**Background**

We build moulded competition gliders. Each flap or aileron needs its own servo drive, supplied with its mounting tray and the linkage to the surface. The drive lies inside a thin wing and is reached through a small hatch. We need 3,000 a year.

**Goals**

- 0.47 N·m at stall on 8.4 V, and 60° of output in 0.05 s unloaded.
- Hold a steady air load of 25 N along the linkage.
- Move the surface through at least 80° in all, about evenly each way.
- No more than 0.1 mm of free play along the linkage, from output shaft to flap hinge.
- Survive a jammed surface at stall, anywhere in the travel, with no part overloaded.
- Fit the left or right wing with the same parts.
- Let the servo be changed without cutting the skin or breaking the tray's bond.

**Constraints**

- Bonded footprint within 52 × 38 mm, the lead apart.
- Fixed parts no more than 9.5 mm above the lower skin; moving parts ahead of the flap no more than 14 mm.
- The flap's 1 mm hinge wire is the glider's own. It runs 8.5 mm above the lower skin and 65.5 mm from the footprint's centre line, parallel to it.
- Complete drive no more than 18 g.
- Supply 3.7 to 8.4 V from the receiver, no more than 2 A, through a three-way servo plug at 2.54 mm pitch that also carries the command.
- The output takes ordinary arms for the 4 mm, 15-tooth servo spline.
- Wing air up to 45 °C, with damp and fine grass dust.

---

**What the wing asks**

The height limits rule. Fixed parts have 9.5 mm, so the servo's case is 8 mm thick and lies flat. With a 5.5 mm arm, stall gives 470 / 5.5 = 85 N along the rod at neutral. Near the ends of travel the lever shrinks to 3.1 and 2.3 mm, and the same torque gives 152 and 204 N. The linkage is checked at 204 N. The steady 25 N needs 25 × 5.5 = 138 N·mm, under a third of stall.

**1. Output parallel to the hinge, arm held at both ends**

The output axis lies 4.3 mm above the skin, parallel to the flap's hinge. The rod then works in one plane, with plain pins.

An arm overhung from the servo is simpler. But the rod runs 8.2 mm in front of the front bearing, and the servo's bearings are 9.1 mm apart. At 204 N the front one would see 204 × 17.3 / 9.1 = 388 N. So the horn's free end runs in a third bearing, in the tray's end wall. The front bearing's share of the rod load falls to 204 × 6.7 / 14.9 = 92 N, or more where the rear one resists the shaft's tilt.

**2. One tray for both wings**

The servo's lugs lie in its middle plane, so it can be turned over. The end wall has two bearing seats, 11.7 mm apart, and one stays empty. The tray is bonded to the skin; two ST1.7 screws hold the servo. It slides back 2.9 mm to free the horn's journal, then lifts out.

**3. Five gear stages in an 8 mm case**

A 6 × 14 mm coreless motor gives 3.2 mN·m at stall and 47,000 rpm. The output needs more than 200 rpm, and 215 : 1 gives it 47,000 / 215 = 219. A winding for 43,000 rpm would give just 200, with nothing left for gear drag or for starting from rest.

The case leaves room for wheels 6.9 mm across. At module 0.3 that is 22 teeth, against pinions of 7. Four such stages reach only (22/7)⁴ = 98 : 1, so there is a fifth, 22 : 10. It gives 215 : 1 and, at an assumed 75% efficiency, 3.2 × 215 × 0.75 = 516 N·mm. The controller caps the motor's current where the output reaches 470 N·mm, so that a jam loads the parts no further.

Four compound gears share two fixed pins, which keeps the train short. Each wheel is pressed onto its pinion's ground stub teeth. Teeth in the wheel's bore carry the torque, so the joint doesn't rely on friction.

**4. The second pin is stepped**

At stall the output teeth carry 470 / 3.3 = 142 N, and the fourth mesh 142 × 1.5 / 3.3 = 65 N. Both push the second pin the same way, over a 6.73 mm span.

A plain 1 mm pin, fixed at both ends, would see about 175 / 0.098 = 1,790 MPa, beyond the roughly 1,700 MPa yield of hardened 100Cr6. A plain 1.5 mm pin would leave the fast pinion a rim of 0.06 mm. So the pin is 1 mm under gear 2 and 1.5 mm under gear 4. The thick end, being stiffer, draws more of the bending and sees about 210 / 0.331 = 630 MPa.

**5. Output shaft and angle sensing**

The front bearing is 4 × 7 × 2 mm: its bore passes the spline, and its seat leaves 0.5 mm of case wall. The rear one is 2 × 6 × 2.3 mm. A magnet on the shaft's inner end faces an angle chip on the board, so the output itself is measured, without contact wear. The magnet's carrier sits on a flat that clocks it to the spline.

**6. A rod that clears both barrel and skin**

The flap's hinge is 8.5 mm above the lower skin and the rod's far pin only 2 mm, so the rod slopes down and then bends level by 8°. Its near eye hangs under the shank, which passes the horn's barrel by 0.15 mm at full travel. At neutral the far eye clears the skin by 0.7 mm and the flap horn's tip by 0.4 mm.

The 4.3 × 2 mm shank alone would buckle at π² × 14,000 × 2.87 / 71² = 79 N, less than stall gives. A keel 1.4 mm deep raises the estimate to about 255 N. PPS-GF40 gives the stiffness.

**7. Heat, wiring and dirt**

The winding is 8.4 / 1.9 = 4.4 Ω. Holding on 0.44 A makes 0.44² × 4.4 = 0.85 W. The aluminium case takes it from the motor's can, with heat paste at the rear cap. A thermistor beside the motor lets the controller cut a lasting stall. The flat three-wire lead leaves through a rubber grommet that grips it; two thin wires run outside from the motor's tail to the board. Grease and close joints are meant to keep dust out; there are no seals.

**Making 3,000 a year**

- Tray, horn and flap horn: moulded in PA6-GF30. The tray's mould parts at its underside, so its walls have 0.5° of draft; a slide forms the end wall's seats and windows. Crush ribs in the seats take up moulding scatter.
- Pushrod: moulded from the near eye, which lays the fibres lengthwise. Its eyes are reamed.
- Rear cap, middle case and gear cover: milled from 6061-T6 and anodised. Pockets have round corners for the cutter.
- Motor pinion: brass, turned and hobbed.
- Other pinions and the wheels: 16MnCr5, turned, hobbed, case-hardened and ground; the wheels' bores are broached.
- Output gear: metal injection moulded, since a hob can't run out between wheel, journal and spline. The journals are ground.
- Second pin: cut from wire, hardened and ground.
- Magnet carrier: moulded in PA6. Insulating film: die-cut PET. Board: four-layer FR4.
- Bought: motor, three bearings, first gear pin, link pins, dowels, shims, magnet, screws, grommet, lead, plug and tie.

**Assembly and service**

1. Press the wheels on their pinions with retaining compound, and the motor pinion on its shaft.
2. Fit rear bearing, first pin, dowels and motor to the middle case.
3. Add gear 1, then the second pin carrying gear 2, then gears 3 and 4 with their shims, all greased.
4. Add the output gear and its shim; push the carrier on from behind with silicone.
5. Press the front bearing into the cover, then the cover over the second pin, with an anvil under the middle case's deck.
6. Fit film, grommet, board and lead in the cap, close it, drive four M1.2 screws and solder the motor's tail.
7. Store zero and travel, set the current cap with a torque gauge on the spline, then push on the horn with its rod.
8. Press the outer bearing into the tray, slide the servo in and drive the lug screws.
9. Bond the tray and flap horn, and fit the far pin.

To change a servo, unplug it, drive out the far pin, raise the flap to free the rod, undo two screws, slide back and lift.

**Check against the brief**

- Stall torque: to be tested. By calculation the motor can give 0.52 N·m, capped at 0.47, so the efficiency may fall from 75% to 470 / (3.2 × 215) = 68%. That holds for a winding at 20 °C. At 45 °C its resistance is 10% higher, which leaves 516 / 1.098 = 470 N·mm and no margin; warmed further by holding, it would miss. The motor needs a winding of lower resistance for the same speed.
- Speed: to be tested. The running speed is 47,000 / 215 = 219 rpm, or 60° in 0.046 s, which leaves 0.004 s for gear drag and for starting from rest. A still faster winding would cost torque: under the cap of 1.9 A, one for 47,000 × 516 / 470 = 51,600 rpm would only just reach 0.47 N·m, with no margin if the efficiency falls below 75%.
- Steady 25 N: torque met; winding temperature at 45 °C to be tested.
- Flap travel: met, about 94° against 80°, or 47° each way, for ±60° at the output.
- Linkage play: to be tested. Nominal sizes give about 0.09 mm, which leaves little for tolerances (to be summed before release, and the sliding fit tightened if they pass 0.01): 0.03 at the eyes, 0.03 from the outer bearing's sliding fit, 0.02 at the hinge and about 0.01 inside the bearings.
- Jammed surface: to be tested. Teeth give the front bearing 103 N across the rod and 38 N along it, and the rod adds up to 92 N: some 165 N in all, against a static rating of about 110 N. The outer one, which is smaller, sees up to 204 × 8.2 / 14.9 = 112 N, against about 74 N. Steady loads stay below both ratings. In a jam the bearings stand still, and handbooks then allow about twice the static rating where quiet running doesn't matter. These reach 165 / 110 = 1.5 and 112 / 74 = 1.5 times, so the outer one can stay. The front one's load leaves out the rear bearing's hold on the shaft, which adds to it. It has to be worked out for all three, and the bearing or the horn's support changed if it passes 220 N. How freely they turn after repeated jams is to be tested. Link pins of 1 mm, if evenly loaded, would see 102 × 2.08 / 0.098 = 2,160 MPa in bending at 204 N, more than hardened stainless steel bears. So they are 1.2 mm, which brings this down to 2,160 / 1.2³ = 1,250 MPa and costs the eyes and forks 0.1 mm of wall. The pins, still close to their steel's yield of about 1,350 MPa, the rod, at an estimated 140 MPa of about 190, and the plastic forks are to be tested.
- Either wing: met, as both seats lie 5.85 mm from the centre line and the servo turns over. Servo change: to be tested, since the far pin must be driven out sideways at the flap.
- Hinge wire: met, with a 1.02 mm hole 65.5 mm from the centre line and 8.5 mm above the skin.
- Footprint: met, 46.6 × 34.4 mm of 52 × 38.
- Height: met, 8.4 mm fixed of 9.5, and 12.3 mm of 14 at the horn's tip.
- Mass: estimated at 14 to 16 g; to be weighed.
- Supply and plug: met at stall, with at most 1.9 A for the motor and 0.02 A for the board. A sudden reversal at full speed could draw about twice that, so the controller caps the motor's current at 1.9 A, or lower where the output reaches 0.47 N·m sooner: by calculation at 1.9 × 470 / 516 = 1.7 A. Reversals then take slightly longer. Whether the cap acts fast enough in a reversal is to be tested.
- Standard arms: met, with an M2 centre thread.
- Damp and dust: to be tested. The front bearing is an open type, so it first needs a shield, or a shielded bearing 2.5 mm wide in a deeper seat.

Two weak spots remain in the gears. Backlash lies outside the linkage target: the last mesh alone has 0.04 mm at a 3.3 mm radius, or 0.7° at the output, and the earlier stages and pin clearances add to it. The flanks of the last two stages see an estimated 2,400 MPa at stall, so wear there needs a life test.

I won't release the drive for a wing until its speed, its current cap and a jam at stall have been tested.

design.py (build123d, millimetres) builds the pieces and their assembly, and ends with product, the parts list, where each made piece names the folder of its shop programs. Its other words: bodies: what moves as one, the first standing still; joins: how the copies of a body hold; joints: a tree, each at 0 in the pose drawn; loops: pins that close a linkage; couples: gears, screws, belts and cables; cables: drawn only; order: each copy with the way it comes from, and how far; show: about six seconds of the product at work; stands: false if it is held, hung or bolted down; mounted: what a wall, door or bench holds; part_of: the larger machine; in_place: wound, tied or threaded where it sits; yearly: how many are made in a year; spec: the ratings, loads, sizes and flows of such a product; drives: what moves each axis; tools: tool points with their payload. Part 1 of 2:

FILE: design.py
"""Wing servo in an integrated-drive tray: one driven axis that works a glider's flap through a forked horn and a pushrod."""
from math import acos, asin, copysign, cos, degrees, hypot, pi, radians, sin, tan

from build123d import *


# In the servo, horns and rod, x runs along the case's 23 mm side, y up and z along the output axis.
# A level is a distance along that axis from the servo's rear face, which is x = 0 of the tray and of the product.
AXIS_HEIGHT, OUTPUT_X = 4.3, -5.85

# Case
CASE_LONG, CASE_THICK, CASE_EDGE_R, EDGE_BREAK = 23, 8, 0.8, 0.15
CAP_HIGH, MIDDLE_HIGH, COVER_HIGH = 4.5, 6.5, 8
COVER_LEVEL = CAP_HIGH + MIDDLE_HIGH
FRONT_LEVEL = COVER_LEVEL + COVER_HIGH
PAD_R, PAD_HIGH, PAD_BLEND, PAD_END, PAD_SLOPE = 3.3, 0.7, 0.5, 8.9, 30
SCREW_X, SCREW_Y, SCALLOP_R, SCALLOP_DEEP, SCALLOP_EDGE_R = 10.4, 2.9, 1.2, 4.5, 0.3
SCREW_D, SCREW_PITCH, SCREW_HEAD_D, SCREW_HEAD_HIGH, SCREW_HEAD_R = 1.2, 0.25, 2.2, 0.9, 0.6  # M1.2
SCREW_LONG, SCREW_HOLE_D, TAP_DEEP, TAP_DRILL_DEEP = 12, 1.3, 2.6, 3.3
LUG_REACH, LUG_LONG, LUG_THICK, LUG_R, LUG_SLOT = 15, 5.1, 1, 0.8, 1.8
LUG_SCREW_X, LUG_SCREW_LEVEL = 13.65, 13.9
LUG_SCREW_D, LUG_SCREW_LONG, LUG_HEAD_D, LUG_HEAD_HIGH, LUG_HEAD_R = 1.7, 4, 2.8, 0.9, 0.25  # ST1.7 x 4
BAY_D, PINION_BAY_D, FLOOR_LEVEL, DECK_LEVEL = 7.1, 4, 9, 6.2  # gear bays and the deck under them
LAST_BAY_D, POCKET_X, POCKET_D, POCKET_DEEP = 6.4, 6.9, 5.3, 7.3  # the cover's room for the last pinion, and its lightening pocket
ROOM_FROM, ROOM_TO, ROOM_WIDE, LEDGE_WIDE, LEDGE_DEEP, ROOM_R, CAP_WALL = -9.45, 4.15, 6, 6.9, 1.7, 1.1, 0.6  # the board's room
DOWEL_X, DOWEL_D, DOWEL_LONG, DOWEL_SEAT = 10.5, 1, 4, 1.7  # ISO 2338; two place the cover, the third and the motor's can place the cap
SEAT_LEAD, BORE_LEAD, PIN_LEAD, FRONT_SEAT_SLOPE = 0.3, 0.2, 0.15, 30  # lead-ins, as large as the walls beside them allow

# Gear train: (22 / 7)^4 x 22 / 10 = 215 : 1. The steel gears are case-hardened to 60 HRC and run in grease.
MODULE = 0.3
WHEEL_TEETH, PINION_TEETH, LAST_PINION_TEETH = 22, 7, 10
PRESSURE_ANGLE, SHIFT, TOPPING, BACKLASH = 20, 0.5, 0.05, 0.02  # pinions are shifted out and topped, wheels shifted in
FAST_FACE, FOURTH_FACE, OUTPUT_FACE, MOTOR_PINION_LONG = 0.7, 1.6, 2.6, 1.4
FAST_BORE, FOURTH_BORE, PRESS, LEAD_IN = 2.2, 3, 0.015, 0.08  # a wheel is centred on the tips of its pinion's stub teeth
HUB_TOOTH_HIGH, HUB_TOOTH_PLAY = 0.15, 0.05  # teeth in the wheel's bore stand between the stubs and carry the torque
WHEEL_GAP, LAST_GAP = 0.3, 0.2  # overlapping wheels stay 0.1 apart with all their float and rock
END_PLAY, SHIM_THICK, SHIM_D, SHIM_PLAY = 0.03, 0.15, 1.6, 0.05  # a thrust shim at each end of both stacks; the top ones are chosen to set the play
FIRST_PIN_D, FIRST_PIN_LONG, FIRST_PIN_LEVEL = 0.8, 8, 7.3  # thin, to leave a rim under the third pinion's teeth
SECOND_PIN_D, SECOND_PIN_LONG, SECOND_PIN_LEVEL = 1, 12, 6.8  # its thin end leaves a rim under the fast pinion's teeth
THICK_END_D, THICK_END_BLEND, THICK_END_ROOM = 1.5, 0.8, 0.1  # its thick end carries gear 4 and is pressed into the cover
PIN_CHAMFER, LAST_SHIM_D = 0.1, 2.2
GEAR_PLAY, PIN_PRESS, PIN_SLIP, PIN_ROOM = 0.03, 0.01, 0.02, 0.2
STAGE_RATIO, LAST_RATIO = WHEEL_TEETH / PINION_TEETH, WHEEL_TEETH / LAST_PINION_TEETH
CENTRES, LAST_CENTRES = MODULE * (WHEEL_TEETH + PINION_TEETH) / 2, MODULE * (WHEEL_TEETH + LAST_PINION_TEETH) / 2
SECOND_PIN_X = OUTPUT_X + LAST_CENTRES
FIRST_PIN_X = SECOND_PIN_X + CENTRES
MOTOR_X = FIRST_PIN_X + CENTRES
GEAR_1_LEVEL = FLOOR_LEVEL + SHIM_THICK
GEAR_2_LEVEL, GEAR_3_LEVEL, GEAR_4_LEVEL = (GEAR_1_LEVEL + k * (FAST_FACE + WHEEL_GAP) for k in (1, 2, 3))
OUTPUT_LEVEL = GEAR_4_LEVEL + FOURTH_FACE + LAST_GAP
FIRST_CEILING, CEILING = OUTPUT_LEVEL, OUTPUT_LEVEL + OUTPUT_FACE + END_PLAY + SHIM_THICK
FAST_PINION_LONG = GEAR_3_LEVEL - GEAR_1_LEVEL - END_PLAY
THIRD_PINION_LONG, LAST_PINION_LONG = (top - SHIM_THICK - END_PLAY - level for top, level in ((FIRST_CEILING, GEAR_3_LEVEL), (CEILING, GEAR_4_LEVEL)))
STEP_LEVEL = GEAR_2_LEVEL - SHIM_THICK  # the floor stands higher round the second pin and the output, which bear the most

# Output line. A bearing is (bore, outside, width).
REAR_BEARING, REAR_LEVEL = (2, 6, 2.3), 7.5  # 692
FRONT_BEARING = (4, 7, 2)  # MR74, the largest that passes the spline and fits the case
OUTER_BEARING, OUTER_PROUD = (3, 6, 2.5), 0.1  # MR63ZZ
REAR_LIP_D, FRONT_LIP_D, OUTER_LIP_D = 5.1, 5.8, 5
SEAT_PRESS, SEAT_RIBS, SEAT_RIB_HIGH, SEAT_RIB_R = 0.03, 6, 0.03, 0.6  # crush ribs take up the moulded seat's scatter
REAR_JOURNAL_D, FRONT_JOURNAL_D = REAR_BEARING[0] - 0.005, FRONT_BEARING[0] - 0.005  # g5, so that the case parts without a load on the balls
REAR_SEAT_D, FRONT_SEAT_D = REAR_BEARING[1] - 0.007, FRONT_BEARING[1] - 0.007  # N7
SPLINE_MODULE, SPLINE_TEETH, SPLINE_D, SPLINE_ANGLE = 0.25, 15, 4, 30  # 4 mm servo spline, 15 teeth
SPLINE_PRESS = 0.03  # the horn is a push fit without play
SPLINE_LEVEL, SPLINE_LONG, SHAFT_D, OUTPUT_SHIM_D = 19.9, 3, 2.5, 4.8
CENTRE_THREAD, CENTRE_PITCH, CENTRE_DEEP, CENTRE_DRILL_DEEP = 2, 0.4, 3, 6  # M2, for the screw of a plain horn
KEY_LEVEL, KEY_LONG, KEY_FLAT = 7.35, 1.3, 0.6  # a flat under the spline's first tooth clocks the magnet carrier, and its shoulder stops it
MAGNET_D, MAGNET_THICK, CARRIER_D, CARRIER_CUP, CARRIER_NECK, CARRIER_PRESS, GLUE_GAP = 3, 1, 4.7, 0.8, 1.4, 0.05, 0.05
SHAFT_LEVEL, SHOULDER_LEVEL = KEY_LEVEL - KEY_LONG, REAR_LEVEL + REAR_BEARING[2]

# Motor, board, lead
MOTOR_D, MOTOR_LONG, MOTOR_LEVEL, TAIL_D, TAIL_LONG = 6, 14, 8.7, 5.6, 0.6
CRIMPS, CRIMP_ANGLE, CRIMP_WIDE, CRIMP_DEEP, TAIL_NOTCH_WIDE, TAIL_NOTCH_AT = 2, 55, 0.7, 0.2, 2.6, 2.2
MOTOR_SHAFT_D, MOTOR_SHAFT_OUT, MOTOR_PRESS, MOTOR_LIP_D, MOTOR_BORE_D = 0.8, 1.6, 0.01, 3.4, 6.05  # the pinion is pressed flush with the shaft's end
BOARD_THICK, BOARD_PLAY, FILM_THICK, FILM_LONG, FILM_WIDE, FILM_X = 0.8, 0.05, 0.1, 8, 5.5, -2.15
BOARD_LEVEL = CAP_HIGH - LEDGE_DEEP
WIRE_D, WIRE_PITCH, LEAD_X, MOTOR_WIRE_D, MOTOR_WIRE_X, MOTOR_WIRE_Y = 1.1, 1.15, -8, 0.7, 3.1, 0.9
LEAD_PAD_X, LEAD_PAD_PITCH, LEAD_HOLE_D, MOTOR_WIRE_HOLE_D, MOTOR_PAD_HOLE_D = -8.55, 1.3, 0.6, 0.9, 0.55
GROMMET_WIDE, GROMMET_LONG, GROMMET_OUT = 2.1, 4.5, 1.4
GROMMET_SQUEEZE = 0.1  # it grips the lead, so that no pull reaches the solder
PLUG_LONG, PLUG_WIDE, PLUG_THICK, PLUG_PITCH, PLUG_KEY_LONG = 14.3, 7.9, 2.6, 2.54, 9.5  # JR servo plug
CONTACT_WIDE, LATCH_FROM, LATCH_TO, LATCH_WINDOW_TO, LATCH_WIDE = 1.7, 4.8, 8.6, 10.2, 1.1  # the tongues that hold the contacts
TIE_R, TIE_WIDE, TIE_THICK, TIE_CORE_D, TIE_TAIL = 3.1, 2.7, 0.3, 0.9, 7.6

# Tray
DRAFT, TRAY_EDGE_R = 0.5, 0.3
TRAY_HALF, NOSE_HALF, TAPER_FROM, TAPER_BLEND, CORNER_R = 17.2, 15.1, 21.3, 12, 1.3
POCKET_HALF, WALL, FLOOR_HIGH, RAIL_HIGH, RAIL_BLEND = 11.7, 1.15, 1.3, 3.5, 0.8
LOOP_REAR, LOOP_HALF, LOOP_R, LOOP_INSIDE, LOOP_INSIDE_R, LOOP_RIB_HIGH = -12.1, 15, 5, -9.2, 2, 3
TAB_Y, TAB_WIDE, TAB_OUT = 7.3, 2, 0.7
NOTCH_Y, NOTCH_WIDE, NOTCH_DEEP = 6.5, 5, 0.4  # for the lead, in either wing
BOSS_FROM, BOSS_TO, BOSS_HIGH, BOSS_X, BOSS_Y, BOSS_HOLE_D = 2, 6.3, 6, 4, 14, 1.6  # pilot for ST2 x 4
POST_FROM, PILOT_D = 11.6, 1.35  # the post under each lug
CHANNEL_FROM, CHANNEL_TO, CHANNEL_HIGH, SHOULDER_X, INNER_R = 16.3, 20.4, 7.4, 18.6, 0.5
END_FROM, END_TO, END_R, END_FOOT = 30.7, 33.8, 4.1, 12.75
RING_R, WAIST_HIGH, WAIST_R, WINDOW_LOW, WINDOW_TIP = 4.4, 5.4, 0.9, 1.15, 13.1
EJECTOR_D, SLEEVE_D, EJECTOR_DEEP, EJECTOR_X, EJECTOR_Y = 1.8, 3.3, 0.05, 29.3, 12.9
LOOP_EJECTOR_D, LOOP_EJECTOR_X, LOOP_EJECTOR_Y = 1.1, -10.9, 11.4

# Linkage
ARM, ARM_LEAN, TRAVEL = 5.5, 7, 60
HORN_LEVEL, HORN_HUB, CHEEK, SLOT, CHEEK_EDGE_R = 20, 1.9, 1.8, 4.5, 0.2
HORN_R, BARREL_R, TIP_R, TIP_AT = 3, 2.7, 2.1, 5.9  # the barrel is round, and the rod passes it at full travel in either wing
JOURNAL_IN, JOURNAL_HOLE_D = 2.1, 1.1
JOURNAL_PLAY, COLLAR_D, COLLAR_PLAY = 0.05, 3.8, 0.1  # the horn slides into the outer bearing by hand
SOCKET_DEEP = SPLINE_LEVEL + SPLINE_LONG - HORN_LEVEL  # the horn stops on the shaft's end
LINK_PIN_D, LINK_PIN_LONG, EYE_PLAY = 1.2, 8, 0.015
KNURL_D, KNURL_LONG, KNURL_RIDGES = 1.28, 1.4, 10  # bites into the fork's front cheek, where the pin is pressed flush
ROD_WIDE, ROD_THICK, ROD_STRAIGHT, ROD_BEND, ROD_BEND_R, EYE_R, EYE_BLEND = 4.3, 2, 61, 8, 12, 1.9, 2
ROD_FALL = 8
ROD_TAIL, FAR_EYE_R = 8.5, 1.3  # the rod's far end
KEEL_FROM, KEEL_RAMP, KEEL_DEEP, KEEL_WIDE = 6, 8, 1.4, 2.1  # a keel under the shank keeps it from buckling
FLAP_ARM, FLAP_TIP_R, KNUCKLE_HALF, FOOT_TO, FOOT_THICK, GUSSET_TO = 6.5, 1.6, 1.8, 9, 1.4, 5.5
HINGE_HOLE_D, KEY_HOLE_D, KEY_HOLES_AT = 1.02, 1.6, (3.8, 6.8)  # for the flap's 1 mm hinge wire, and for the resin
FORK_WIDE = SLOT + 2 * CHEEK
ROD_LEVEL = HORN_LEVEL + HORN_HUB + FORK_WIDE / 2
OUTER_LEVEL = END_TO + OUTER_PROUD - OUTER_BEARING[2]
FAR_EYE = (ROD_STRAIGHT + ROD_BEND_R * sin(radians(ROD_BEND)) + ROD_TAIL * cos(radians(ROD_BEND)),
           EYE_R - ROD_THICK / 2 + ROD_BEND_R * (1 - cos(radians(ROD_BEND))) + ROD_TAIL * sin(radians(ROD_BEND)))

ON_BASE = (Align.CENTER, Align.CENTER, Align.MIN)
UNDER = (Align.CENTER, Align.CENTER, Align.MAX)
SCREW_PLACES = [(a * SCREW_X, b * SCREW_Y) for a, b in ((1, 1), (-1, 1), (-1, -1), (1, -1))]
ROOM_X, ROOM_LONG = (ROOM_FROM + ROOM_TO) / 2, ROOM_TO - ROOM_FROM
# A gear pin is (x, diameter, length, level of its rear end, floor, ceiling).
GEAR_PINS = [(FIRST_PIN_X, FIRST_PIN_D, FIRST_PIN_LONG, FIRST_PIN_LEVEL, FLOOR_LEVEL, FIRST_CEILING),
             (SECOND_PIN_X, SECOND_PIN_D, SECOND_PIN_LONG, SECOND_PIN_LEVEL, STEP_LEVEL, CEILING)]
# Its fit in the cover is (diameter of its front end, play, room over that end).
COVER_FITS = [(FIRST_PIN_D, PIN_SLIP, PIN_ROOM), (THICK_END_D, -PIN_PRESS, THICK_END_ROOM)]
DOWEL_HOLE_DEEP = DOWEL_LONG - DOWEL_SEAT + PIN_ROOM


def polar(r, angle):
    return r * cos(angle), r * sin(angle)


def tip_d(teeth, shift):
    return MODULE * (teeth + 2 + 2 * shift) - (2 * TOPPING if shift > 0 else 0)


def involute(module, teeth, shift, angle, thinned, root_d, outside_d):
    """A toothed outline with one tooth on +x. Where the gap runs deep under the base circle, its root is fully rounded."""
    pitch, angle, root, tip = module * teeth / 2, radians(angle), root_d / 2, outside_d / 2
    base, step = pitch * cos(angle), 2 * pi / teeth
    start = max(base, root)

    def half(r):
        lean = acos(min(base / r, 1))
        return (module * (pi / 2 + 2 * shift * tan(angle)) - thinned) / (2 * pitch) + tan(angle) - angle - tan(lean) + lean

    rounded = root / (1 - sin(step / 2 - half(start)))
    foot = rounded if rounded < start else root
    with BuildSketch() as outline:
        with BuildLine():
            for a in (k * step for k in range(teeth)):
                for side in (-1, 1):
                    ThreePointArc(*[polar(r, a + side * half(r)) for r in (start, (start + tip) / 2, tip)])
                    if root < start:
                        Line(polar(foot, a + side * half(start)), polar(start, a + side * half(start)))
                ThreePointArc(polar(tip, a - half(tip)), polar(tip, a), polar(tip, a + half(tip)))
                ThreePointArc(polar(foot, a + half(start)), polar(root, a + step / 2), polar(foot, a + step - half(start)))
        make_face()
    return outline.sketch


def gear_outline(teeth, shift):
    return involute(MODULE, teeth, shift, PRESSURE_ANGLE, BACKLASH, MODULE * (teeth + 2 * shift - 2.5), tip_d(teeth, shift))


def hub_outline(pinion_teeth, bore):
    """The toothed bore of a wheel, which takes the stubs of its pinion."""
    return involute(MODULE, pinion_teeth, SHIFT, PRESSURE_ANGLE, BACKLASH - HUB_TOOTH_PLAY, bore - 2 * HUB_TOOTH_HIGH, bore)


def spline_outline(tight=0.0):
    """The spline, with every face set in by half of tight."""
    return involute(SPLINE_MODULE, SPLINE_TEETH, 0, SPLINE_ANGLE, tight / cos(radians(SPLINE_ANGLE)), SPLINE_MODULE * (SPLINE_TEETH - 1.5) - tight, SPLINE_D - 0.04 - tight)


def turned(*profile):
    """A solid of revolution about z, from (radius, z) corners."""
    with BuildPart() as part:
        with BuildSketch(Plane.XZ):
            Polygon(*profile, align=None)
        revolve(axis=Axis.Z)
    return part.part


def between(x0, x1, y0, y1):
    return [(x0, y0), (x1, y0), (x1, y1), (x0, y1)]


def nearest(sketch, x, y):
    return sketch.vertices().sort_by_distance((x, y, 0))[0]


# Tray and linkage

def tray_plan():
    with BuildSketch() as plan:
        side = [(BOSS_FROM, TRAY_HALF), (TAPER_FROM, TRAY_HALF), (END_TO, NOSE_HALF)]
        Polygon(*[(x, -y) for x, y in side], *side[::-1], align=None)
        fillet(plan.vertices().group_by(Axis.X)[1], TAPER_BLEND)
        fillet(plan.vertices().group_by(Axis.X)[0] + plan.vertices().group_by(Axis.X)[-1], CORNER_R)
    return plan.sketch


def end_wall_outline():
    """Two rings round the seats, joined on top, with shoulders that slope down to the rails."""
    run, rise = END_FOOT + OUTPUT_X, AXIS_HEIGHT - RAIL_HIGH
    slope = asin(rise / hypot(run, rise)) + asin(END_R / hypot(run, rise))
    top = AXIS_HEIGHT + END_R
    knee = END_FOOT - (top - RAIL_HIGH) / tan(slope)
    with BuildSketch() as outline:
        side = [(TRAY_HALF, 0), (TRAY_HALF, RAIL_HIGH), (END_FOOT, RAIL_HIGH), (knee, top)]
        Polygon(*side, *[(-y, z) for y, z in side[::-1]], align=None)
        fillet(outline.vertices().group_by(Axis.Y)[-1], END_R)
    return outline.sketch


def drafted(sketch, high):
    """A wall that rises from the tray's underside, where the mould parts."""
    with BuildPart() as wall:
        extrude(sketch, high, dir=(0, 0, 1))
        draft(wall.faces() - wall.faces().filter_by(Plane.XY), Plane.XY, DRAFT)
    return wall.part


def tray_side():
    plan, lap = tray_plan(), WALL / 2
    with BuildPart() as side:
        # outer wall, up to the channel and down its shoulder to the rail's rib
        with BuildSketch(mode=Mode.PRIVATE) as wall:
            add(plan)
            offset(amount=-WALL, mode=Mode.SUBTRACT)
            Polygon(*between(BOSS_TO - lap, END_FROM + lap, POCKET_HALF, TRAY_HALF + 1), align=None, mode=Mode.INTERSECT)
        add(drafted(wall.sketch, CHANNEL_HIGH))
        with BuildSketch(Plane.XZ):
            Polygon((CHANNEL_TO, RAIL_HIGH), (END_TO, RAIL_HIGH), (END_TO, CHANNEL_HIGH), (SHOULDER_X, CHANNEL_HIGH), align=None)
            Polygon(*between(0, CHANNEL_FROM + lap, BOSS_HIGH, CHANNEL_HIGH), align=None)
        extrude(amount=-TRAY_HALF - 1, mode=Mode.SUBTRACT)
        # screw boss
        with BuildSketch(mode=Mode.PRIVATE) as boss:
            Polygon(*between(BOSS_FROM, BOSS_TO, POCKET_HALF, TRAY_HALF), align=None)
            fillet(nearest(boss, BOSS_FROM, TRAY_HALF), CORNER_R)
            fillet(nearest(boss, BOSS_FROM, POCKET_HALF), INNER_R)
        add(drafted(boss.sketch, BOSS_HIGH))
        # channel
        with BuildSketch(mode=Mode.PRIVATE) as channel:
            Polygon(*between(CHANNEL_FROM, CHANNEL_TO, POCKET_HALF, TRAY_HALF), align=None)
            Polygon(*between(CHANNEL_FROM + WALL, CHANNEL_TO, POCKET_HALF + WALL, TRAY_HALF), align=None, mode=Mode.SUBTRACT)
            fillet(nearest(channel, CHANNEL_FROM, POCKET_HALF), INNER_R)
        add(drafted(channel.sketch, CHANNEL_HIGH))
        chamfer(side.edges().sort_by_distance((CHANNEL_TO, POCKET_HALF + WALL / 2, CHANNEL_HIGH))[0], INNER_R)
        # post under the servo's lug, and the rail's floor
        for x0, x1, high in ((POST_FROM, CHANNEL_FROM + lap, AXIS_HEIGHT - LUG_THICK / 2), (CHANNEL_FROM, END_FROM + lap, FLOOR_HIGH)):
            with BuildSketch(mode=Mode.PRIVATE) as pad:
                add(plan)
                Polygon(*between(x0, x1, POCKET_HALF, TRAY_HALF + 1), align=None, mode=Mode.INTERSECT)
            add(drafted(pad.sketch, high))
    return side.part


def tray_frame():
    """The tray without what the slide forms in its end wall."""
    side = tray_side()
    with BuildPart() as tray:
        # end wall
        with BuildSketch(mode=Mode.PRIVATE) as end:
            add(tray_plan())
            Polygon(*between(END_FROM, END_TO, -TRAY_HALF, TRAY_HALF), align=None, mode=Mode.INTERSECT)
        add(drafted(end.sketch, 2 * AXIS_HEIGHT))
        with BuildSketch(Plane.YZ.offset(END_FROM - 1)):
            add(end_wall_outline())
        extrude(amount=END_TO - END_FROM + 2, mode=Mode.INTERSECT)
        add(side)
        mirror(side, Plane.XZ)
        # rear loop: a flange with a rib on its inner edge, and the two gate tabs
        for rear, half, corner, high in ((LOOP_REAR, LOOP_HALF, LOOP_R, FLOOR_HIGH),
                                         (LOOP_INSIDE - WALL, POCKET_HALF + WALL, LOOP_INSIDE_R + WALL, LOOP_RIB_HIGH)):
            with BuildSketch(mode=Mode.PRIVATE) as loop:
                Polygon(*between(rear, BOSS_FROM + 1, -half, half), align=None)
                fillet(loop.vertices().group_by(Axis.X)[0], corner)
                Polygon(*between(LOOP_INSIDE, BOSS_TO, -POCKET_HALF, POCKET_HALF), align=None, mode=Mode.SUBTRACT)
                fillet([nearest(loop, LOOP_INSIDE, y) for y in (-POCKET_HALF, POCKET_HALF)], LOOP_INSIDE_R)
            add(drafted(loop.sketch, high))
        # blends where the rails' ribs meet the end wall and along both edges of the flange, and a round along the top of the outer walls
        corners = [(END_FROM, way * (NOSE_HALF - WALL / 2), (FLOOR_HIGH + RAIL_HIGH) / 2) for way in (-1, 1)]
        fillet([tray.edges().sort_by_distance(corner)[0] for corner in corners], RAIL_BLEND)
        level, outside = tray.edges().filter_by(Plane.XY), tray_plan().wire()
        flange = level.filter_by(lambda e: abs(e.center().Z - FLOOR_HIGH) < 1e-4 and e.center().X < 0)
        walls = level.filter_by_position(Axis.Z, RAIL_HIGH - 0.1, CHANNEL_HIGH + 0.1)
        fillet(flange + walls.filter_by(lambda e: all(outside.distance_to(((e @ k).X, (e @ k).Y, 0)) < 0.1 for k in (0, 0.5, 1))), TRAY_EDGE_R)
        with BuildSketch(mode=Mode.PRIVATE) as tab:
            Rectangle(2 * TAB_OUT, TAB_WIDE)
        with Locations((LOOP_REAR, -TAB_Y), (LOOP_REAR, TAB_Y)):
            add(drafted(tab.sketch, FLOOR_HIGH))
        for way in (-1, 1):
            with Locations((BOSS_X, way * BOSS_Y, BOSS_HIGH)):
                CounterBoreHole(BOSS_HOLE_D / 2, SLEEVE_D / 2, EJECTOR_DEEP)
            with Locations((LOOP_INSIDE, way * NOTCH_Y, LOOP_RIB_HIGH)):
                Box(3 * WALL, NOTCH_WIDE, 2 * NOTCH_DEEP, mode=Mode.SUBTRACT)
            with Locations((LUG_SCREW_LEVEL, way * LUG_SCREW_X, AXIS_HEIGHT - LUG_THICK / 2)):
                CounterSinkHole(PILOT_D / 2, LUG_SCREW_D / 2, counter_sink_angle=90)
            with Locations((EJECTOR_X, way * EJECTOR_Y, FLOOR_HIGH)):
                Cylinder(EJECTOR_D / 2, 2 * EJECTOR_DEEP, mode=Mode.SUBTRACT)
            with Locations((LOOP_EJECTOR_X, way * LOOP_EJECTOR_Y, FLOOR_HIGH)):
                Cylinder(LOOP_EJECTOR_D / 2, 2 * EJECTOR_DEEP, mode=Mode.SUBTRACT)
    return tray.part


def end_wall_openings():
    """Two seats for the 3 x 6 x 2.5 bearing, one for each wing, and three windows."""
    seat_r, lip_r, deep = (OUTER_BEARING[1] - SEAT_PRESS) / 2, OUTER_LIP_D / 2, END_TO - OUTER_LEVEL
    face, seats = Plane.YZ.offset(END_TO), [(OUTPUT_X, AXIS_HEIGHT), (-OUTPUT_X, AXIS_HEIGHT)]
    through = END_TO - END_FROM
    with BuildPart() as openings:
        with BuildSketch(face) as waist:
            with Locations((0, AXIS_HEIGHT)):
                Rectangle(-OUTPUT_X, WAIST_HIGH)
            with Locations(*seats):
                Circle(RING_R, mode=Mode.SUBTRACT)
            fillet(waist.vertices(), WAIST_R)
        with BuildSketch(face) as corners:
            Polygon((-WINDOW_TIP, WINDOW_LOW), (WINDOW_TIP, WINDOW_LOW), (0, WINDOW_LOW + WINDOW_TIP), align=None)
            Rectangle(2 * (lip_r - OUTPUT_X), 4 * WINDOW_TIP, mode=Mode.SUBTRACT)
            with Locations(*seats):
                Circle(RING_R, mode=Mode.SUBTRACT)
            add([f for f in corners.faces() if f.center().Y < AXIS_HEIGHT], mode=Mode.REPLACE)
            fillet(corners.vertices().filter_by(lambda v: abs(v.X) > lip_r - OUTPUT_X + 0.1), 0.1)
        extrude(amount=-through, taper=DRAFT)
        with Locations(face), Locations(*seats):
            add(turned((0, 0), (0, -through), (lip_r, -through), (lip_r, -deep), (seat_r, -deep), (seat_r, -EDGE_BREAK), (seat_r + EDGE_BREAK, 0)))
        with BuildSketch(face.offset(-deep)), Locations(*seats), PolarLocations(seat_r + SEAT_RIB_R - SEAT_RIB_HIGH, SEAT_RIBS):
            Circle(SEAT_RIB_R)
        extrude(amount=deep - 2 * EDGE_BREAK, mode=Mode.SUBTRACT)
    return openings.part


def make_tray():
    with BuildPart() as tray:
        add(tray_frame())
        add(end_wall_openings(), mode=Mode.SUBTRACT)
    return tray.part


def horn_blank():
    """The horn without its socket and holes."""
    lean = asin((HORN_R - TIP_R) / TIP_AT)
    collar, bore = OUTER_LEVEL - HORN_LEVEL - COLLAR_PLAY, OUTER_BEARING[0] - JOURNAL_PLAY
    with BuildPart() as horn:
        with BuildSketch(Plane.XY.offset(HORN_HUB), Plane.XY.offset(HORN_HUB + CHEEK + SLOT)):
            with BuildLine():
                (x0, y0), (x1, y1) = polar(HORN_R, lean), polar(TIP_R, lean)
                ThreePointArc((-x0, y0), (0, -HORN_R), (x0, y0))
                ThreePointArc((x1, TIP_AT + y1), (0, TIP_AT + TIP_R), (-x1, TIP_AT + y1))
                Line((x0, y0), (x1, TIP_AT + y1))
                Line((-x0, y0), (-x1, TIP_AT + y1))
            make_face()
        extrude(amount=CHEEK)
        fillet(horn.edges().group_by(Axis.Z)[-1], CHEEK_EDGE_R)
        Cylinder(HORN_R, HORN_HUB, align=ON_BASE)
        with BuildSketch(Plane.XY.offset(HORN_HUB + CHEEK)):
            Circle(BARREL_R)
        extrude(amount=SLOT)
        front, end = HORN_HUB + FORK_WIDE, OUTER_LEVEL - HORN_LEVEL + JOURNAL_IN
        add(turned((0, front), (COLLAR_D / 2, front), (COLLAR_D / 2, collar), (bore / 2, collar), (bore / 2, end - BORE_LEAD), (bore / 2 - BORE_LEAD, end), (0, end)))
    return horn.part


def journal_hole():
    """From the journal's end down to the socket, with the draft of its pin."""
    end, r = OUTER_LEVEL - HORN_LEVEL + JOURNAL_IN, JOURNAL_HOLE_D / 2
    return turned((0, SOCKET_DEEP), (r - (end - SOCKET_DEEP) * tan(radians(DRAFT)), SOCKET_DEEP), (r, end), (0, end))


def horn_socket(tight):
    with BuildPart() as socket:
        with BuildSketch():
            add(spline_outline(tight), rotation=90)
        extrude(amount=SOCKET_DEEP)
        add(turned((0, 0), (SPLINE_D / 2 + 0.1, 0), (0, SPLINE_D / 2 + 0.1)))
    return socket.part


def make_horn():
    with BuildPart() as horn:
        add(horn_blank())
        add(horn_socket(SPLINE_PRESS), mode=Mode.SUBTRACT)
        add(journal_hole(), mode=Mode.SUBTRACT)
        with Locations((0, ARM, HORN_HUB + FORK_WIDE)):
            CounterSinkHole(LINK_PIN_D / 2, LINK_PIN_D / 2 + LEAD_IN, counter_sink_angle=90)
    return horn.part


def make_pushrod():
    """The near eye hangs under the shank, which so passes the horn's barrel; the line of the two pins stays close to the shank's middle."""
    under = EYE_R - ROD_THICK
    with BuildPart() as rod:
        # keel, with sloping sides; it runs out level with the tail
        with BuildSketch():
            Polygon((KEEL_FROM, under), (KEEL_FROM + KEEL_RAMP, under - KEEL_DEEP), (ROD_STRAIGHT - KEEL_DEEP / tan(radians(ROD_BEND)), under - KEEL_DEEP),
                    (ROD_STRAIGHT, under), align=None)
        extrude(amount=ROD_WIDE / 2, both=True)
        with BuildSketch(Plane.YZ):
            Polygon((under, -ROD_WIDE / 2), (under, ROD_WIDE / 2), (under - KEEL_DEEP, KEEL_WIDE / 2), (under - KEEL_DEEP, -KEEL_WIDE / 2), align=None)
        extrude(amount=ROD_STRAIGHT, mode=Mode.INTERSECT)
        # shank, elbow, tail and eyes
        with BuildSketch() as outline:
            with BuildLine():
                eye, ends = CenterArc((0, 0), EYE_R, 90, 270 + degrees(asin(under / EYE_R))), []
                for start, radius in ((eye @ 0, ROD_BEND_R - ROD_THICK / 2), (eye @ 1, ROD_BEND_R + ROD_THICK / 2)):
                    shank = Line(start, (ROD_STRAIGHT, start.Y))
                    elbow = JernArc(shank @ 1, shank % 1, radius, ROD_BEND)
                    ends.append(PolarLine(elbow @ 1, ROD_TAIL, ROD_BEND) @ 1)
                Line(*ends)
            make_face()
            with Locations(FAR_EYE):
                Circle(FAR_EYE_R)
            necks = outline.edges().filter_by(lambda e: e.geom_type == GeomType.LINE).vertices().sort_by_distance((*FAR_EYE, 0))[:2]
            fillet([nearest(outline, EYE_R, under), *necks], EYE_BLEND)
        extrude(amount=ROD_WIDE / 2, both=True)
        with Locations((0, 0), FAR_EYE):
            Hole((LINK_PIN_D + EYE_PLAY) / 2)
    return rod.part


def flap_horn_blank():
    """A fork under a foot that is bonded into the flap, whose hinge line is the z axis"""
    with BuildPart() as horn:
        with BuildSketch() as outline:
            with BuildLine():
                tip = CenterArc((0, -FLAP_ARM), FLAP_TIP_R, 182, 144)
                Polyline(tip @ 1, (GUSSET_TO, 0), (FOOT_TO, 0), (FOOT_TO, FOOT_THICK), (-KNUCKLE_HALF, FOOT_THICK), (-KNUCKLE_HALF, 0), tip @ 0)
            make_face()
            fillet(outline.vertices().group_by(Axis.Y)[-1], CASE_EDGE_R)
        extrude(amount=FORK_WIDE / 2, both=True)
        with BuildSketch():
            Polygon((-FOOT_TO, -FOOT_THICK), (KNUCKLE_HALF - FOOT_THICK / 2, -FOOT_THICK), (KNUCKLE_HALF, 0), (FOOT_TO, 0),
                    (FOOT_TO, -2 * FLAP_ARM), (-FOOT_TO, -2 * FLAP_ARM), align=None)
        extrude(amount=SLOT / 2, both=True, mode=Mode.SUBTRACT)
        draft(horn.faces().filter_by(Plane.XY).filter_by(lambda f: abs(f.center().Z) < FORK_WIDE / 2 - 0.1), Plane.XZ, DRAFT)
        with BuildSketch(Plane.YZ):
            for side in (-FORK_WIDE / 2, FORK_WIDE / 2):
                Polygon((0, side), (-2 * FLAP_ARM, side), (-2 * FLAP_ARM, side - copysign(2 * FLAP_ARM * tan(radians(DRAFT)), side)), align=None)
        extrude(amount=FOOT_TO, both=True, mode=Mode.SUBTRACT)
        with Locations(Plane.XZ), Locations(*[(x, 0) for x in KEY_HOLES_AT]):
            Hole(KEY_HOLE_D / 2)
    return horn.part


def make_flap_horn():
    with BuildPart() as horn:
        add(flap_horn_blank())
        Hole(HINGE_HOLE_D / 2)
        with Locations((0, -FLAP_ARM, FORK_WIDE / 2)):
            CounterSinkHole(LINK_PIN_D / 2, LINK_PIN_D / 2 + 2 * LEAD_IN, counter_sink_angle=90)
    return horn.part


# Servo case

def pin_hole(d, deep, lead):
    """A reamed blind hole with its lead-in, from z = 0 down."""
    return turned((0, 0), (0, -deep), (d / 2, -deep), (d / 2, -lead), (d / 2 + lead, 0))


def make_rear_cap():
    with BuildPart() as cap:
        with BuildSketch():
            RectangleRounded(CASE_LONG, CASE_THICK, CASE_EDGE_R)
        extrude(amount=CAP_HIGH)
        chamfer(cap.edges().group_by(Axis.Z)[0], EDGE_BREAK)
        for wide, deep in ((LEDGE_WIDE, LEDGE_DEEP), (ROOM_WIDE, CAP_HIGH - CAP_WALL)):
            with BuildSketch(Plane.XY.offset(CAP_HIGH)), Locations((ROOM_X, 0)):
                RectangleRounded(ROOM_LONG, wide, ROOM_R)
            extrude(amount=-deep, mode=Mode.SUBTRACT)
        with BuildSketch():
            with Locations((LEAD_X, 0)):
                SlotOverall(GROMMET_LONG, GROMMET_WIDE, rotation=90)
        extrude(amount=CAP_WALL, mode=Mode.SUBTRACT)
        with Locations(Plane.XY.reverse()), Locations(*MOTOR_PADS):
            CounterSinkHole(MOTOR_WIRE_HOLE_D / 2, MOTOR_WIRE_HOLE_D / 2 + EDGE_BREAK, CAP_WALL, counter_sink_angle=90)
        with Locations((MOTOR_X, 0, CAP_HIGH)):
            CounterSinkHole(MOTOR_BORE_D / 2, MOTOR_BORE_D / 2 + BORE_LEAD, counter_sink_angle=90)
        with Locations((-DOWEL_X, 0, CAP_HIGH)):
            add(pin_hole(DOWEL_D + PIN_SLIP, DOWEL_HOLE_DEEP, BORE_LEAD), mode=Mode.SUBTRACT)
        with Locations(*[(x, y, CAP_HIGH) for x, y in SCREW_PLACES]):
            CounterBoreHole((SCREW_D - SCREW_PITCH) / 2, SCREW_D / 2, TAP_DEEP, TAP_DRILL_DEEP)
    return cap.part


MIDDLE_BAYS = [(x, level - CAP_HIGH) for x, level in ((OUTPUT_X, STEP_LEVEL), (SECOND_PIN_X, STEP_LEVEL), (FIRST_PIN_X, FLOOR_LEVEL))]


def make_middle_case():
    floor, step = FLOOR_LEVEL - CAP_HIGH, STEP_LEVEL - CAP_HIGH
    with BuildPart() as case:
        with BuildSketch():
            RectangleRounded(CASE_LONG, CASE_THICK, CASE_EDGE_R)
        extrude(amount=MIDDLE_HIGH)
        # room for the board's parts and the magnet, gear bays, seats and holes
        with BuildSketch(), Locations((ROOM_X, 0)):
            RectangleRounded(ROOM_LONG, ROOM_WIDE, ROOM_R)
        extrude(amount=DECK_LEVEL - CAP_HIGH, mode=Mode.SUBTRACT)
        with Locations(*[(x, 0, z) for x, z in MIDDLE_BAYS]):
            Cylinder(BAY_D / 2, MIDDLE_HIGH, align=ON_BASE, mode=Mode.SUBTRACT)
        with Locations((MOTOR_X, 0, floor)):
            Cylinder(PINION_BAY_D / 2, MIDDLE_HIGH, align=ON_BASE, mode=Mode.SUBTRACT)
        with Locations((OUTPUT_X, 0, step)):
            CounterBoreHole(REAR_LIP_D / 2, REAR_SEAT_D / 2, STEP_LEVEL - REAR_LEVEL)
            add(pin_hole(REAR_SEAT_D, STEP_LEVEL - REAR_LEVEL, SEAT_LEAD), mode=Mode.SUBTRACT)
        with Locations((MOTOR_X, 0)):
            Hole(MOTOR_LIP_D / 2)
        for x, d, _, level, mouth, _ in GEAR_PINS:
            with Locations((x, 0, mouth - CAP_HIGH)):
                add(pin_hole(d - PIN_PRESS, mouth - level, PIN_LEAD), mode=Mode.SUBTRACT)
        with Locations((-DOWEL_X, 0, MIDDLE_HIGH), (DOWEL_X, 0, MIDDLE_HIGH), Location((-DOWEL_X, 0, 0), (180, 0, 0))):
            add(pin_hole(DOWEL_D - PIN_PRESS, DOWEL_SEAT, PIN_LEAD), mode=Mode.SUBTRACT)
        with Locations(Location((MOTOR_X, 0, 0), (180, 0, 0))):
            add(pin_hole(MOTOR_BORE_D, MOTOR_LEVEL - CAP_HIGH, BORE_LEAD), mode=Mode.SUBTRACT)
        with Locations(*SCREW_PLACES):
            Hole(SCREW_HOLE_D / 2)
    return case.part


COVER_BAYS = [(OUTPUT_X, BAY_D, CEILING - COVER_LEVEL), *[(x, BAY_D, FIRST_CEILING - COVER_LEVEL) for x in (SECOND_PIN_X, FIRST_PIN_X)],
              (SECOND_PIN_X, LAST_BAY_D, CEILING - COVER_LEVEL), (POCKET_X, POCKET_D, POCKET_DEEP)]


def make_gear_cover():
    top, seat = COVER_HIGH + PAD_HIGH, CEILING - COVER_LEVEL
    with BuildPart() as cover:
        with BuildSketch():
            RectangleRounded(CASE_LONG, CASE_THICK, CASE_EDGE_R)
        extrude(amount=COVER_HIGH - SCALLOP_DEEP)
        # front part, with four scallops for the screw heads
        with BuildSketch(Plane.XY.offset(COVER_HIGH - SCALLOP_DEEP)) as front:
            Rectangle(CASE_LONG, CASE_THICK)
            with GridLocations(2 * (SCREW_X + SCALLOP_R), 2 * (SCREW_Y + SCALLOP_R), 2, 2):
                RectangleRounded(4 * SCALLOP_R, 4 * SCALLOP_R, SCALLOP_R, mode=Mode.SUBTRACT)
            fillet(front.vertices().filter_by(lambda v: abs(v.X) > SCREW_X + 0.1 or abs(v.Y) > SCREW_Y + 0.1), SCALLOP_EDGE_R)
        extrude(amount=SCALLOP_DEEP)
        chamfer(cover.edges().group_by(Axis.Z)[-1], EDGE_BREAK)
        # raised pad, round at the output and sloping away at the motor end
        with BuildSketch(Plane.XY.offset(COVER_HIGH)):
            SlotCenterPoint((0, 0), (OUTPUT_X, 0), 2 * PAD_R)
        extrude(amount=PAD_HIGH)
        fillet(cover.faces().filter_by(Plane.XY).sort_by(Axis.Z)[-2].inner_wires()[0].edges(), PAD_BLEND)
        chamfer(cover.edges().group_by(Axis.Z)[-1], EDGE_BREAK)
        with BuildSketch(Plane.XZ):
            Polygon((PAD_END, COVER_HIGH), (CASE_LONG, COVER_HIGH), (CASE_LONG, top), (PAD_END - PAD_HIGH / tan(radians(PAD_SLOPE)), top), align=None)
        extrude(amount=CASE_THICK, both=True, mode=Mode.SUBTRACT)
        # lugs in the middle plane, so that the servo can be turned over
        with BuildSketch(Plane.XZ) as lugs:
            Rectangle(2 * LUG_REACH, LUG_LONG, align=(Align.CENTER, Align.MIN))
            fillet(lugs.vertices(), LUG_R)
            with Locations(*[(way * LUG_REACH, LUG_SCREW_LEVEL - COVER_LEVEL) for way in (-1, 1)]):
                SlotCenterToCenter(2 * (LUG_REACH - LUG_SCREW_X), LUG_SLOT, mode=Mode.SUBTRACT)
        extrude(amount=LUG_THICK / 2, both=True)
        # gear bays, bearing seat and holes
        for x, d, deep in COVER_BAYS:
            with Locations((x, 0)):
                Cylinder(d / 2, deep, align=ON_BASE, mode=Mode.SUBTRACT)
        with Locations((OUTPUT_X, 0, seat)):
            Cylinder(FRONT_SEAT_D / 2, FRONT_BEARING[2], align=ON_BASE, mode=Mode.SUBTRACT)
            Cone(BAY_D / 2, FRONT_SEAT_D / 2, (BAY_D - FRONT_SEAT_D) / 2 / tan(radians(FRONT_SEAT_SLOPE)), align=ON_BASE, mode=Mode.SUBTRACT)
            Hole(FRONT_LIP_D / 2)
        for (x, _, long, level, _, mouth), (d, play, room) in zip(GEAR_PINS, COVER_FITS):
            with Locations(Location((x, 0, mouth - COVER_LEVEL), (180, 0, 0))):
                add(pin_hole(d + play, level + long + room - mouth, PIN_LEAD), mode=Mode.SUBTRACT)
        with Locations(*[Location((x, 0, 0), (180, 0, 0)) for x in (-DOWEL_X, DOWEL_X)]):
            add(pin_hole(DOWEL_D + PIN_SLIP, DOWEL_HOLE_DEEP, BORE_LEAD), mode=Mode.SUBTRACT)
        with Locations(*SCREW_PLACES):
            Hole(SCREW_HOLE_D / 2)
    return cover.part


# Inside the servo

def wheel(face, bore, pinion_teeth):
    with BuildPart() as part:
        extrude(gear_outline(WHEEL_TEETH, -SHIFT), face)
        with Locations((0, 0, face)):
            CounterSinkHole(bore / 2 - HUB_TOOTH_HIGH, bore / 2 + LEAD_IN, counter_sink_angle=90)
        extrude(hub_outline(pinion_teeth, bore), face, mode=Mode.SUBTRACT)
    return part.part


def pinion(teeth, long, seat_long, wheel_bore, pin_d):
    """Its teeth are ground down to stubs at one end, and the wheel's toothed bore is pressed on these."""
    seat_r, tip_r, bore_r = (wheel_bore + PRESS) / 2, tip_d(teeth, SHIFT), (pin_d + GEAR_PLAY) / 2
    with BuildPart() as part:
        extrude(gear_outline(teeth, SHIFT), long)
        add(turned((bore_r, 0), (seat_r - LEAD_IN, 0), (seat_r, LEAD_IN), (seat_r, seat_long), (tip_r, seat_long), (tip_r, long), (bore_r, long)), mode=Mode.INTERSECT)
    return part.part


def make_fast_wheel():
    return wheel(FAST_FACE, FAST_BORE, PINION_TEETH)


def make_fourth_wheel():
    return wheel(FOURTH_FACE, FOURTH_BORE, LAST_PINION_TEETH)


def make_first_pinion():
    return pinion(PINION_TEETH, FAST_PINION_LONG, FAST_FACE, FAST_BORE, FIRST_PIN_D)


def make_fast_pinion():
    return pinion(PINION_TEETH, FAST_PINION_LONG, FAST_FACE, FAST_BORE, SECOND_PIN_D)


def make_third_pinion():
    return pinion(PINION_TEETH, THIRD_PINION_LONG, FAST_FACE, FAST_BORE, FIRST_PIN_D)


def make_last_pinion():
    return pinion(LAST_PINION_TEETH, LAST_PINION_LONG, FOURTH_FACE, FOURTH_BORE, THICK_END_D)


def make_second_gear_pin():
    """Gear 2 runs on its thin end and gear 4 on its thick end; the blend between them lies inside gear 4's bore."""
    thin, thick = SECOND_PIN_D / 2, THICK_END_D / 2
    with BuildPart() as pin:
        with BuildSketch(Plane.XZ):
            with BuildLine():
                blend = JernArc((thin, GEAR_4_LEVEL - SECOND_PIN_LEVEL), (0, 1), THICK_END_BLEND, -degrees(acos(1 - (thick - thin) / THICK_END_BLEND)))
                Polyline(blend @ 1, (thick, SECOND_PIN_LONG), (0, SECOND_PIN_LONG), (0, 0), (thin, 0), blend @ 0)
            make_face()
        revolve(axis=Axis.Z)
        chamfer(pin.faces().filter_by(Plane.XY).edges(), PIN_CHAMFER)
    return pin.part


def make_motor_pinion():
    with BuildPart() as part:
        extrude(gear_outline(PINION_TEETH, SHIFT), MOTOR_PINION_LONG)
        Hole((MOTOR_SHAFT_D - MOTOR_PRESS) / 2)
    return part.part

def output_blank(stock=0.0):
    """Wheel, shaft and spline in one; stock is left on the two journals for grinding."""
    rear_r, front_r, shaft_r = REAR_JOURNAL_D / 2 + stock, FRONT_JOURNAL_D / 2 + stock, SHAFT_D / 2
    end, shoulder, neck = (level - OUTPUT_LEVEL for level in (SHAFT_LEVEL, SHOULDER_LEVEL, SPLINE_LEVEL))
    with BuildPart() as gear:
        extrude(gear_outline(WHEEL_TEETH, -SHIFT), OUTPUT_FACE)
        add(turned((0, end), (rear_r - EDGE_BREAK, end), (rear_r, end + EDGE_BREAK), (rear_r, shoulder), (shaft_r + shoulder * tan(radians(DRAFT)), shoulder), (shaft_r, 0),
                   (front_r, OUTPUT_FACE), (front_r, neck), (0, neck)))
        with Locations((KEY_FLAT, 0, end)):
            Box(SHAFT_D, SHAFT_D, KEY_LONG, align=(Align.MIN, Align.CENTER, Align.MIN), mode=Mode.SUBTRACT)
        with BuildSketch(Plane.XY.offset(neck)):
            add(spline_outline())
        extrude(amount=SPLINE_LONG)
        tip, r = neck + SPLINE_LONG, SPLINE_D / 2
        add(turned((r - 0.25, tip), (r + 0.25, tip - 0.5), (r + 0.25, tip)), mode=Mode.SUBTRACT)
    return gear.part


def make_output_gear():
    with BuildPart() as gear:
        add(output_blank())
        with Locations((0, 0, SPLINE_LEVEL + SPLINE_LONG - OUTPUT_LEVEL)):
            CounterBoreHole((CENTRE_THREAD - CENTRE_PITCH) / 2, CENTRE_THREAD / 2, CENTRE_DEEP, CENTRE_DRILL_DEEP)
    return gear.part


def ring(bore, outside, high):
    with BuildPart() as part:
        with BuildSketch():
            Circle(outside / 2)
            Circle(bore / 2, mode=Mode.SUBTRACT)
        extrude(amount=high)
    return part.part


def make_magnet_carrier():
    """It is pushed and bonded onto the shaft's flat; the soft bond lets it pull off again, so the gears can be changed and the zero is kept."""
    high, r = CARRIER_CUP + CARRIER_NECK, (REAR_JOURNAL_D - CARRIER_PRESS) / 2
    with BuildPart() as carrier:
        Cylinder(CARRIER_D / 2, high, align=ON_BASE)
        with BuildSketch():
            Circle(r)
            with Locations((KEY_FLAT - CARRIER_PRESS / 2, 0)):
                Rectangle(2 * r, 2 * r, align=(Align.MIN, Align.CENTER), mode=Mode.SUBTRACT)
        extrude(amount=high, mode=Mode.SUBTRACT)
        chamfer(carrier.faces().sort_by(Axis.Z)[-1].inner_wires()[0].edges(), PIN_LEAD)
        with Locations(Plane.XY.reverse()):
            add(pin_hole(MAGNET_D + GLUE_GAP, CARRIER_CUP, PIN_LEAD), mode=Mode.SUBTRACT)
    return carrier.part


BOARD_LONG, BOARD_WIDE = ROOM_LONG - 2 * BOARD_PLAY, LEDGE_WIDE - 2 * BOARD_PLAY
LEAD_PADS = [(LEAD_PAD_X, k * LEAD_PAD_PITCH) for k in (1, 0, -1)]  # negative, positive, signal
MOTOR_PADS = [(MOTOR_WIRE_X, k * MOTOR_WIRE_Y) for k in (1, -1)]


def make_board():
    with BuildPart() as board:
        with BuildSketch():
            with Locations((ROOM_X, 0)):
                RectangleRounded(BOARD_LONG, BOARD_WIDE, ROOM_R)
            with Locations(*LEAD_PADS):
                Circle(LEAD_HOLE_D / 2, mode=Mode.SUBTRACT)
            with Locations(*MOTOR_PADS):
                Circle(MOTOR_PAD_HOLE_D / 2, mode=Mode.SUBTRACT)
        extrude(amount=BOARD_THICK)
    return board.part


def make_insulating_film():
    with BuildPart() as film:
        with BuildSketch():
            RectangleRounded(FILM_LONG, FILM_WIDE, ROOM_R)
        extrude(amount=FILM_THICK)
    return film.part


# Bought parts

def bearing_rings(bore, outside, width):
    a, b, c, middle = bore / 2, outside / 2, LEAD_IN, width / 2
    inner, outer, sunk, gap = a + 0.28 * (b - a), b - 0.25 * (b - a), 0.15, 0.02
    race = [(inner, middle - 0.3), (inner - 0.15, middle - 0.15), (inner - 0.15, middle + 0.15), (inner, middle + 0.3)]
    return (turned((a + c, 0), (inner, 0), *race, (inner, width), (a + c, width), (a, width - c), (a, c)),
            turned((outer, 0), (b - c, 0), (b, c), (b, width - c), (b - c, width), (outer, width), (outer, width - sunk),
                   (inner + gap, width - sunk), *[(r + gap, z) for r, z in race[::-1]], (inner + gap, sunk), (outer, sunk)))


def pan_screw(d, long, head_d, head_high, head_r, point):
    with BuildPart() as screw:
        Cylinder(head_d / 2, head_high, align=ON_BASE)
        fillet(screw.edges().sort_by(Axis.Z)[-1], head_r)
        add(turned((0, -long), (d / 2 - point / 2, -long), (d / 2, point - long), (d / 2, 0), (0, 0)))
        with BuildSketch(Plane.XZ, Plane.YZ), Locations((0, head_high)):
            Polygon((-0.36 * head_d, 0), (-0.1 * head_d, -0.75 * head_high), (0.1 * head_d, -0.75 * head_high), (0.36 * head_d, 0), align=None)
        extrude(amount=0.075 * head_d, both=True, mode=Mode.SUBTRACT)
    return screw.part


def dowel(d, long):
    with BuildPart() as pin:
        Cylinder(d / 2, long, align=ON_BASE)
        chamfer(pin.edges().filter_by(GeomType.CIRCLE), PIN_CHAMFER)
    return pin.part


def make_link_pin():
    with BuildPart() as pin:
        add(dowel(LINK_PIN_D, LINK_PIN_LONG))
        with BuildSketch(Plane.XY.offset(LINK_PIN_LONG - EDGE_BREAK)):
            Polygon(*[polar((KNURL_D, 2 * LINK_PIN_D - KNURL_D)[k % 2] / 2, k * pi / KNURL_RIDGES) for k in range(2 * KNURL_RIDGES)], align=None)
        extrude(amount=-KNURL_LONG)
    return pin.part


def motor_parts():
    """Can with its fixed magnet, end cap with the brushes, and the shaft with its cup winding; the front face is z = 0."""
    r, shaft, rear = MOTOR_D / 2, MOTOR_SHAFT_D / 2, TAIL_LONG - MOTOR_LONG
    with BuildPart() as can:
        add(turned((shaft + 0.02, 0), (r - 0.2, 0), (r, -0.2), (r, rear), (r - 0.3, rear), (r - 0.3, -0.8), (2.1, -0.8), (2.1, -9.5), (shaft + 0.02, -9.5)))
        with Locations((0, 0, rear)), PolarLocations(r, CRIMPS, CRIMP_ANGLE):
            Box(2 * CRIMP_DEEP, CRIMP_WIDE, 2 * CRIMP_WIDE, mode=Mode.SUBTRACT)
    with BuildPart() as tail:
        add(turned((0, -MOTOR_LONG), (TAIL_D / 2 - 0.15, -MOTOR_LONG), (TAIL_D / 2, 0.15 - MOTOR_LONG), (TAIL_D / 2, rear), (r - 0.3, rear),
                   (r - 0.3, rear + 1.8), (shaft + 0.02, rear + 1.8), (shaft + 0.02, rear + 0.5), (0, rear + 0.5)))
        with Locations((-TAIL_NOTCH_AT, 0, -MOTOR_LONG)):
            Box(r, TAIL_NOTCH_WIDE, TAIL_LONG, align=(Align.MAX, Align.CENTER, Align.MIN), mode=Mode.SUBTRACT)
    rotor = turned((0, MOTOR_SHAFT_OUT), (shaft - 0.1, MOTOR_SHAFT_OUT), (shaft, MOTOR_SHAFT_OUT - 0.1), (shaft, -9.55), (2.25, -9.55), (2.25, -1.2),
                   (2.55, -1.2), (2.55, -11), (shaft, -11), (shaft, rear + 0.55), (0, rear + 0.55))
    return can.part, tail.part, rotor


def make_grommet():
    with BuildPart() as grommet:
        for z, high, more in ((-GROMMET_OUT, GROMMET_OUT, 0.7), (0, CAP_WALL, 0), (CAP_WALL, 0.5, 0.5)):
            with BuildSketch(Plane.XY.offset(z)):
                SlotOverall(GROMMET_LONG + more, GROMMET_WIDE + more, rotation=90)
                SlotCenterToCenter(2 * WIRE_PITCH, WIRE_D - GROMMET_SQUEEZE, rotation=90, mode=Mode.SUBTRACT)
            extrude(amount=high)
    return grommet.part


CONTACT_PLACES = [(0, k * PLUG_PITCH, 0) for k in (-1, 0, 1)]


def make_plug():
    with BuildPart() as plug:
        Box(PLUG_LONG, PLUG_WIDE, PLUG_THICK, align=(Align.MIN, Align.CENTER, Align.CENTER))
        with BuildSketch(Plane.YZ.offset(PLUG_LONG)), Locations(*[(way * PLUG_WIDE / 2, -PLUG_THICK / 2) for way in (-1, 1)]):
            Rectangle(0.7, 0.7, rotation=45)
        extrude(amount=-PLUG_KEY_LONG, mode=Mode.SUBTRACT)
        with Locations(*CONTACT_PLACES):
            Box(2 * (PLUG_LONG - 1.2), CONTACT_WIDE, CONTACT_WIDE, mode=Mode.SUBTRACT)
            Box(2 * PLUG_LONG, 0.9, 0.9, mode=Mode.SUBTRACT)
        with BuildSketch(), Locations(*CONTACT_PLACES):
            Polygon(*between(LATCH_FROM, LATCH_WINDOW_TO, -CONTACT_WIDE / 2, CONTACT_WIDE / 2), align=None)
            Polygon(*between(LATCH_FROM, LATCH_TO, -LATCH_WIDE / 2, LATCH_WIDE / 2), align=None, mode=Mode.SUBTRACT)
        extrude(amount=PLUG_THICK, mode=Mode.SUBTRACT)
        with BuildSketch(Plane.YZ.offset(PLUG_LONG)), GridLocations(PLUG_PITCH, 0, 3, 1):
            Rectangle(CONTACT_WIDE, CONTACT_WIDE)
        extrude(amount=-0.6, taper=30, mode=Mode.SUBTRACT)
        with Locations((2.8, -1.4, -PLUG_THICK / 2)):
            Box(1.4, 0.7, 0.3, mode=Mode.SUBTRACT)
    return plug.part


def make_plug_contact():
    with BuildPart() as contact:
        with BuildSketch(Plane.YZ.offset(1)):
            Rectangle(CONTACT_WIDE, CONTACT_WIDE)
            Rectangle(1.25, 1.25, mode=Mode.SUBTRACT)
        extrude(amount=PLUG_LONG - 2.2)
    return contact.part


def make_twist_tie():
    """Two turns round the hank, about z, and a loose end."""
    def tape(plane, *places):
        with BuildSketch(plane) as section, Locations(*places):
            Rectangle(TIE_THICK, TIE_WIDE + 0.1, align=(Align.MIN, Align.CENTER))
            with Locations((TIE_CORE_D / 2 - 0.2, 0)):
                Circle(TIE_CORE_D / 2)
            Rectangle(TIE_WIDE, TIE_WIDE, align=(Align.MAX, Align.CENTER), mode=Mode.SUBTRACT)
        return section.sketch

    with BuildPart() as tie:
        revolve(tape(Plane.XZ, (TIE_R, -TIE_WIDE / 2), (TIE_R, TIE_WIDE / 2)), Axis.Z)
        extrude(tape(Plane.XZ, (TIE_R + 0.1, 0.2 - TIE_WIDE / 2)), TIE_TAIL)
    return tie.part


# Places in the product

SERVO = Location(Plane((0, 0, AXIS_HEIGHT), x_dir=(0, 1, 0), z_dir=(1, 0, 0)))


def on(x, level, turn=0.0, y=0.0):
    return SERVO * Location((x, y, level), (0, 0, turn))


def point(place, *at):
    return [round(v, 4) for v in (place * Pos(*(at or (0, 0, 0)))).position]


HORN_PIN = (OUTPUT_X + ARM * sin(radians(ARM_LEAN)), ARM * cos(radians(ARM_LEAN)))
ROD = on(HORN_PIN[0], ROD_LEVEL, -ROD_FALL, HORN_PIN[1])
FLAP = ROD * Location(FAR_EYE, (0, 0, ROD_FALL)) * Pos(0, FLAP_ARM)
PLUG = Location((-38.9, -10.1, 3.7), (-64, -56, -6))
HANK = Location((-28.6, -11.4, 3.8), (0, 0, 45))  # x along the hank
HALF_TOOTH, OUTPUT_TURN = 180 / WHEEL_TEETH, 90 - ARM_LEAN
GEAR_4_TURN = 180 - LAST_RATIO * (OUTPUT_TURN - HALF_TOOTH)
GEAR_3_TURN = 180 - STAGE_RATIO * (GEAR_4_TURN - HALF_TOOTH)
GEAR_2_TURN = -STAGE_RATIO * (GEAR_3_TURN - HALF_TOOTH)
GEAR_1_TURN = 180 - STAGE_RATIO * (GEAR_2_TURN - HALF_TOOTH)
MOTOR_TURN = 180 - STAGE_RATIO * (GEAR_1_TURN - HALF_TOOTH)

if __name__ == "__main__":
    fast_wheel, link_pin, contact, case_dowel = make_fast_wheel(), make_link_pin(), make_plug_contact(), dowel(DOWEL_D, DOWEL_LONG)
    first_shim, second_shim = (ring(d + SHIM_PLAY, SHIM_D, SHIM_THICK) for d in (FIRST_PIN_D, SECOND_PIN_D))
